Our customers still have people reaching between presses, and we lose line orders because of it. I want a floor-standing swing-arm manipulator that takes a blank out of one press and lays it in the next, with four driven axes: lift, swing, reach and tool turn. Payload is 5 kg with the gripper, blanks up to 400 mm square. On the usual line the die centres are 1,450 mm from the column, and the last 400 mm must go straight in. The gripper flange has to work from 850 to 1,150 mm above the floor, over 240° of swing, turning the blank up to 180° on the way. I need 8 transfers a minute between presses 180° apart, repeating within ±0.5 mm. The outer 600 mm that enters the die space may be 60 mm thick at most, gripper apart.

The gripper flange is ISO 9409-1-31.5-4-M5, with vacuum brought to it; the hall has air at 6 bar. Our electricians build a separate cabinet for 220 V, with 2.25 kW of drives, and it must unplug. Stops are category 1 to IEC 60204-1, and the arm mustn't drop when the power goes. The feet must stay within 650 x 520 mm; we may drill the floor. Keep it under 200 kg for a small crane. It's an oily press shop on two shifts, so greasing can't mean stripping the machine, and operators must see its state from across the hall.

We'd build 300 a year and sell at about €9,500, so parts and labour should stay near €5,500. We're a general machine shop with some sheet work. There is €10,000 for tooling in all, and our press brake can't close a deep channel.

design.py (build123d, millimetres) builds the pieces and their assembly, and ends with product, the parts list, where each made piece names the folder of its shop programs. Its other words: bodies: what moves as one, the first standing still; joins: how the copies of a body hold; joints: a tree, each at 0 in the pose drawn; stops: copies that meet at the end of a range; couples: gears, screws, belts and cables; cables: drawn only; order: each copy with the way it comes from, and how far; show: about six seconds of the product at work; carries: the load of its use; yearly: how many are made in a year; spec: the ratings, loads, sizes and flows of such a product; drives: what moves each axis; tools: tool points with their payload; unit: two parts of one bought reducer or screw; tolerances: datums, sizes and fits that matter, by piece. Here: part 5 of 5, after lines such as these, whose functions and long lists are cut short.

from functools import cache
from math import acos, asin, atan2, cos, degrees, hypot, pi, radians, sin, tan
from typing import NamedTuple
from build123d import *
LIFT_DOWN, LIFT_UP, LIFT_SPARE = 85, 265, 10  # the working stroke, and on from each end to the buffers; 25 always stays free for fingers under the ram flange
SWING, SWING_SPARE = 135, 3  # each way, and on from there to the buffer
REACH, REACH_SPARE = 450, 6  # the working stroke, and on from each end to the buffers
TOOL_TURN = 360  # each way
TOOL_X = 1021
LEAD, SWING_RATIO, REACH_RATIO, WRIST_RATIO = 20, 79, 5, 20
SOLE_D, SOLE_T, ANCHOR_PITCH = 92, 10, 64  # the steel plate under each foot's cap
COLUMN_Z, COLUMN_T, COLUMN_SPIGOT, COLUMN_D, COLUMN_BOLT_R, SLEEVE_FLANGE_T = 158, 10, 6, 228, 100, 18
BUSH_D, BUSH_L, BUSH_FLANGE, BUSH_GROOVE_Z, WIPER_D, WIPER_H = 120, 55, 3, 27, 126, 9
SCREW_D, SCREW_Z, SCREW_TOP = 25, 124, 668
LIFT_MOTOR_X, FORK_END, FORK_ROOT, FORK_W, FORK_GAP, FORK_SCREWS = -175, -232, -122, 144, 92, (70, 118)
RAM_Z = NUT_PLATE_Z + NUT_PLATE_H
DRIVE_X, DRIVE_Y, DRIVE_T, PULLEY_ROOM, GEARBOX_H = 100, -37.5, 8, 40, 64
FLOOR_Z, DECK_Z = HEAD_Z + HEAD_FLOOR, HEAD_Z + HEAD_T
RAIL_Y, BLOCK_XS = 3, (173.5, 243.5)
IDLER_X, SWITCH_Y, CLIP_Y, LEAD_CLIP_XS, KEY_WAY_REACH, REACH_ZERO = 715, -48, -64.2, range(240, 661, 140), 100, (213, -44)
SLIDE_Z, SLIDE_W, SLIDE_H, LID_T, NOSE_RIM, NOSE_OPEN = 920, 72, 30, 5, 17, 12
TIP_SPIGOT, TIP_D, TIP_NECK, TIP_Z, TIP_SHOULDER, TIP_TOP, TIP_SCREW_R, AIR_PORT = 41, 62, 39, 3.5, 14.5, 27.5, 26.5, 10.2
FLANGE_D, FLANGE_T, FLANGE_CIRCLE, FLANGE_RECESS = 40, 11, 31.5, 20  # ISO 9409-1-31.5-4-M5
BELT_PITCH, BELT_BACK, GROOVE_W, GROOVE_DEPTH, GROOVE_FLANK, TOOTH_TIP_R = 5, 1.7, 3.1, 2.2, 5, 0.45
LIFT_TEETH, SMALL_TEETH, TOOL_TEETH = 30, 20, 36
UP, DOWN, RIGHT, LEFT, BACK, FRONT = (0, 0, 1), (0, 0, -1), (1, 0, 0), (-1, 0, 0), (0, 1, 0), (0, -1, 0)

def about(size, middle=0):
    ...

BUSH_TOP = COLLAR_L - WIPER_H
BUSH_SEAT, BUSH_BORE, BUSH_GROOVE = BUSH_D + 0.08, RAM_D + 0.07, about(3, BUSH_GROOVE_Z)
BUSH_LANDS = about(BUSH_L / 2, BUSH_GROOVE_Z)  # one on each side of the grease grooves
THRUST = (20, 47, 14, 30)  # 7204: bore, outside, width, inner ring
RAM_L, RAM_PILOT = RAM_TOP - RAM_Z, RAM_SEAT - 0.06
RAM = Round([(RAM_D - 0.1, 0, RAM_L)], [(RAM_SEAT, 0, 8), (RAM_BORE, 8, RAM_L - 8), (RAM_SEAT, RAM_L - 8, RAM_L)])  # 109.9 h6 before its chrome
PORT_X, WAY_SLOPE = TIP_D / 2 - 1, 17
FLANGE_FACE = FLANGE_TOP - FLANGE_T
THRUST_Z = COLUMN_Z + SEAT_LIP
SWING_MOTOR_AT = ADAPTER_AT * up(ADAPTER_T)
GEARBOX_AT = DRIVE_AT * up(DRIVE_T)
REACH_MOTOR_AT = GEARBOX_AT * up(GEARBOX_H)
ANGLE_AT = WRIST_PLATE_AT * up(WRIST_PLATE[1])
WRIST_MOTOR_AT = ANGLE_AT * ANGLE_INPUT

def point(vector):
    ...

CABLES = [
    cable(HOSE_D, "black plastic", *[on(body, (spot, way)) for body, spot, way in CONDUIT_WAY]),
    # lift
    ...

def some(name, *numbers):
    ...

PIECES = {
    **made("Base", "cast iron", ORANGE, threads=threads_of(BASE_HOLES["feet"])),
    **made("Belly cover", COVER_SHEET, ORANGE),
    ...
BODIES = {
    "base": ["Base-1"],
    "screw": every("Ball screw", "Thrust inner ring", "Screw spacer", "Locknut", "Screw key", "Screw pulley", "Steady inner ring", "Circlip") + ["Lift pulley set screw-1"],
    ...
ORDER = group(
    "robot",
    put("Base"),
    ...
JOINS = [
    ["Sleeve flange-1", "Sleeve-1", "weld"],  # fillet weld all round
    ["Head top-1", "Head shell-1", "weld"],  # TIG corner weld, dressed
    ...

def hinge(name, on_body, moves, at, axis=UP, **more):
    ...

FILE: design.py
# from buffer to buffer
LIFT_ENDS, SWING_ENDS, REACH_ENDS = (-LIFT_DOWN - LIFT_SPARE, LIFT_UP + LIFT_SPARE), about(2 * (SWING + SWING_SPARE)), (-REACH_SPARE, REACH + REACH_SPARE)

product = {
    "name": "Four-axis swing-arm press-loading manipulator, 5 kg",
    "yearly": 300,
    "pieces": PIECES,
    "bodies": BODIES,
    "joins": JOINS,
    "joints": [
        {"name": "lift", "type": "slide", "on": "base", "moves": "ram", "at": [0, 0, RAM_Z], "axis": list(UP), "range": list(LIFT_ENDS)},
        hinge("swing", "ram", "arm", (0, 0, FLOOR_Z), range=list(SWING_ENDS)),
        {"name": "reach", "type": "slide", "on": "arm", "moves": "slide", "at": [sum(BLOCK_XS) / 2, RAIL_Y, FLOOR_Z + 10], "axis": list(RIGHT), "range": list(REACH_ENDS)},
        hinge("tool turn", "slide", "tool", (TOOL_X, 0, SLIDE_Z + AIR_PORT), range=[-TOOL_TURN, TOOL_TURN]),
        hinge("screw", "base", "screw", (0, 0, THRUST_Z + THRUST[2])),
        hinge("steady", "screw", "steady", (0, 0, SCREW_TOP + 5)),
        hinge("lift rotor", "base", "lift rotor", (LIFT_MOTOR_X, 0, COLUMN_Z + 40)),
        hinge("swing rotor", "arm", "swing rotor", SWING_MOTOR_AT.position),
        hinge("reach pulley", "arm", "reach pulley", GEARBOX_AT.position),
        hinge("reach rotor", "arm", "reach rotor", REACH_MOTOR_AT.position),
        hinge("idler", "arm", "idler", (IDLER_X, DRIVE_Y, FLOOR_Z + 10)),
        hinge("wrist pulley", "slide", "wrist pulley", ANGLE_AT.position),
        hinge("wrist rotor", "slide", "wrist rotor", point(WRIST_MOTOR_AT.position), RIGHT),
    ],
    "stops": [
        {"joint": "lift", "at": LIFT_ENDS[0], "between": ["Lower buffer-1", "Column plate-1"]},
        {"joint": "lift", "at": LIFT_ENDS[1], "between": ["Buffer-1", "Collar-1"]},
        *[{"joint": "swing", "at": end, "between": [pad, "Ram flange-1"]} for end, pad in zip(SWING_ENDS, some("Swing buffer", 2, 1))],
        {"joint": "reach", "at": REACH_ENDS[0], "between": ["Belt clamp-1", "Buffer-5"]},
        {"joint": "reach", "at": REACH_ENDS[1], "between": ["Belt clamp-1", "Buffer-6"]},
    ],
    "couples": [
        {"follows": "screw", "drive": "lift", "ratio": -360 / LEAD, "between": ["Ball screw-1", "Ball nut-1"], "unit": True},
        {"follows": "lift rotor", "drive": "screw", "between": ["Lift motor pulley-1", "Screw pulley-1"], "belt": "Lift belt-1"},
        {"follows": "swing rotor", "drive": "swing", "ratio": SWING_RATIO, "between": ["Reducer input-1", "Reducer output-1"], "unit": True},
        {"follows": "reach pulley", "drive": "reach", "ratio": 360 / SMALL_TEETH / BELT_PITCH, "between": ["Reach pulley-1", "Belt clamp-1"], "belt": "Reach belt-1"},
        {"follows": "idler", "drive": "reach pulley", "between": ["Idler-1", "Reach pulley-1"], "belt": "Reach belt-1"},
        {"follows": "reach rotor", "drive": "reach pulley", "ratio": REACH_RATIO, "between": ["Reach gearbox input-1", "Reach gearbox output-1"], "unit": True},
        {"follows": "wrist pulley", "drive": "tool turn", "between": ["Wrist pulley-1", "Tool pulley-1"], "belt": "Wrist belt-1"},
        {"follows": "wrist rotor", "drive": "wrist pulley", "ratio": WRIST_RATIO, "between": ["Wrist gearbox input-1", "Wrist gearbox output-1"], "unit": True},
    ],
    "drives": [
        # 3.18 N m x 2 pi / 20 mm x 0.85; 3000 rpm
        {"joint": "lift", "by": ["Lift motor-1", "Lift rotor-1"], "rated": 850, "peak": 2550, "speed": 1000, "brake": True},
        # the reducer's ratings; the motor gives 2.39 N m x 79 x 0.8 = 151
        {"joint": "swing", "by": ["Swing motor-1", "Swing rotor-1"], "rated": 120, "peak": 240, "speed": 228},
        # 1.27 N m x 5 / 15.9 mm x 0.88; the peak is the belt's
        {"joint": "reach", "by": ["Reach motor-1", "Reach rotor-1"], "rated": 350, "peak": 600, "speed": 1000},
        # 0.32 N m x 20 x 36 / 20 x 0.8; the peak is the belt's
        {"joint": "tool turn", "by": ["Wrist motor-1", "Wrist rotor-1"], "rated": 9, "peak": 12, "speed": 500},
    ],
    "tools": [{"on": "Spindle-1", "at": [TOOL_X, 0, SLIDE_Z + FLANGE_FACE], "payload_kg": 5}],
    "carries": [{"on": ["Spindle-1"], "newtons": 50}],
    "tolerances": {
        "Collar": {"features": [{"at": [BUSH_D / 2, 0, BUSH_TOP - BUSH_LANDS[0]], "size": "H7"}]},
        "Guide bush": {"features": [{"at": [d / 2, 0, z], "size": size} for d, size in ((BUSH_SEAT, "js7"), (BUSH_BORE, "H7")) for z in BUSH_LANDS]},
        "Ram": {"features": [{"at": [RAM.outside[0][0] / 2, 0, RAM_L / 2], "size": "h6"}]},
    },
    "cables": CABLES,
    "order": ORDER,
    "show": [
        {"light": True, "seconds": 0.2},
        {"move": {"swing": -70, "lift": 105}, "seconds": 0.7},
        {"move": {"reach": REACH}, "seconds": 0.6},
        {"move": {"lift": -80}, "seconds": 0.5},
        {"move": {"lift": 105}, "seconds": 0.5},
        {"move": {"reach": 0}, "seconds": 0.6},
        {"move": {"swing": 70, "tool turn": -140}, "seconds": 0.9},
        {"move": {"reach": REACH}, "seconds": 0.6},
        {"move": {"lift": -80}, "seconds": 0.5},
        {"move": {"lift": 105}, "seconds": 0.5},
        {"move": {"reach": 0}, "seconds": 0.6},
        {"move": {"swing": 0, "lift": 0, "tool turn": 0}, "seconds": 0.7},
    ],
    "spec": {
        "grams": 175000, "size": [None, None, 1318], "volts": 220, "watts": 2250,
        # tool, hoist rings, and the floor anchors: at rest it stands by itself in every pose, but it runs only bolted down
        "mates": [["Spindle-1", f"PCD {FLANGE_CIRCLE}"], ["Base-1", "M12"], ["Foot stud-1", f"PCD {ANCHOR_PITCH}"]],
        # vacuum, from the tool flange through the spindle's swivel to the tube
        "flows": [{"of": "air", "bar": 0.8, "in": [TOOL_X, 0, SLIDE_Z + FLANGE_FACE + 4], "out": [TOOL_X - PORT_X - 4, 0, SLIDE_Z + AIR_PORT], "bore": 1}],
    },
}
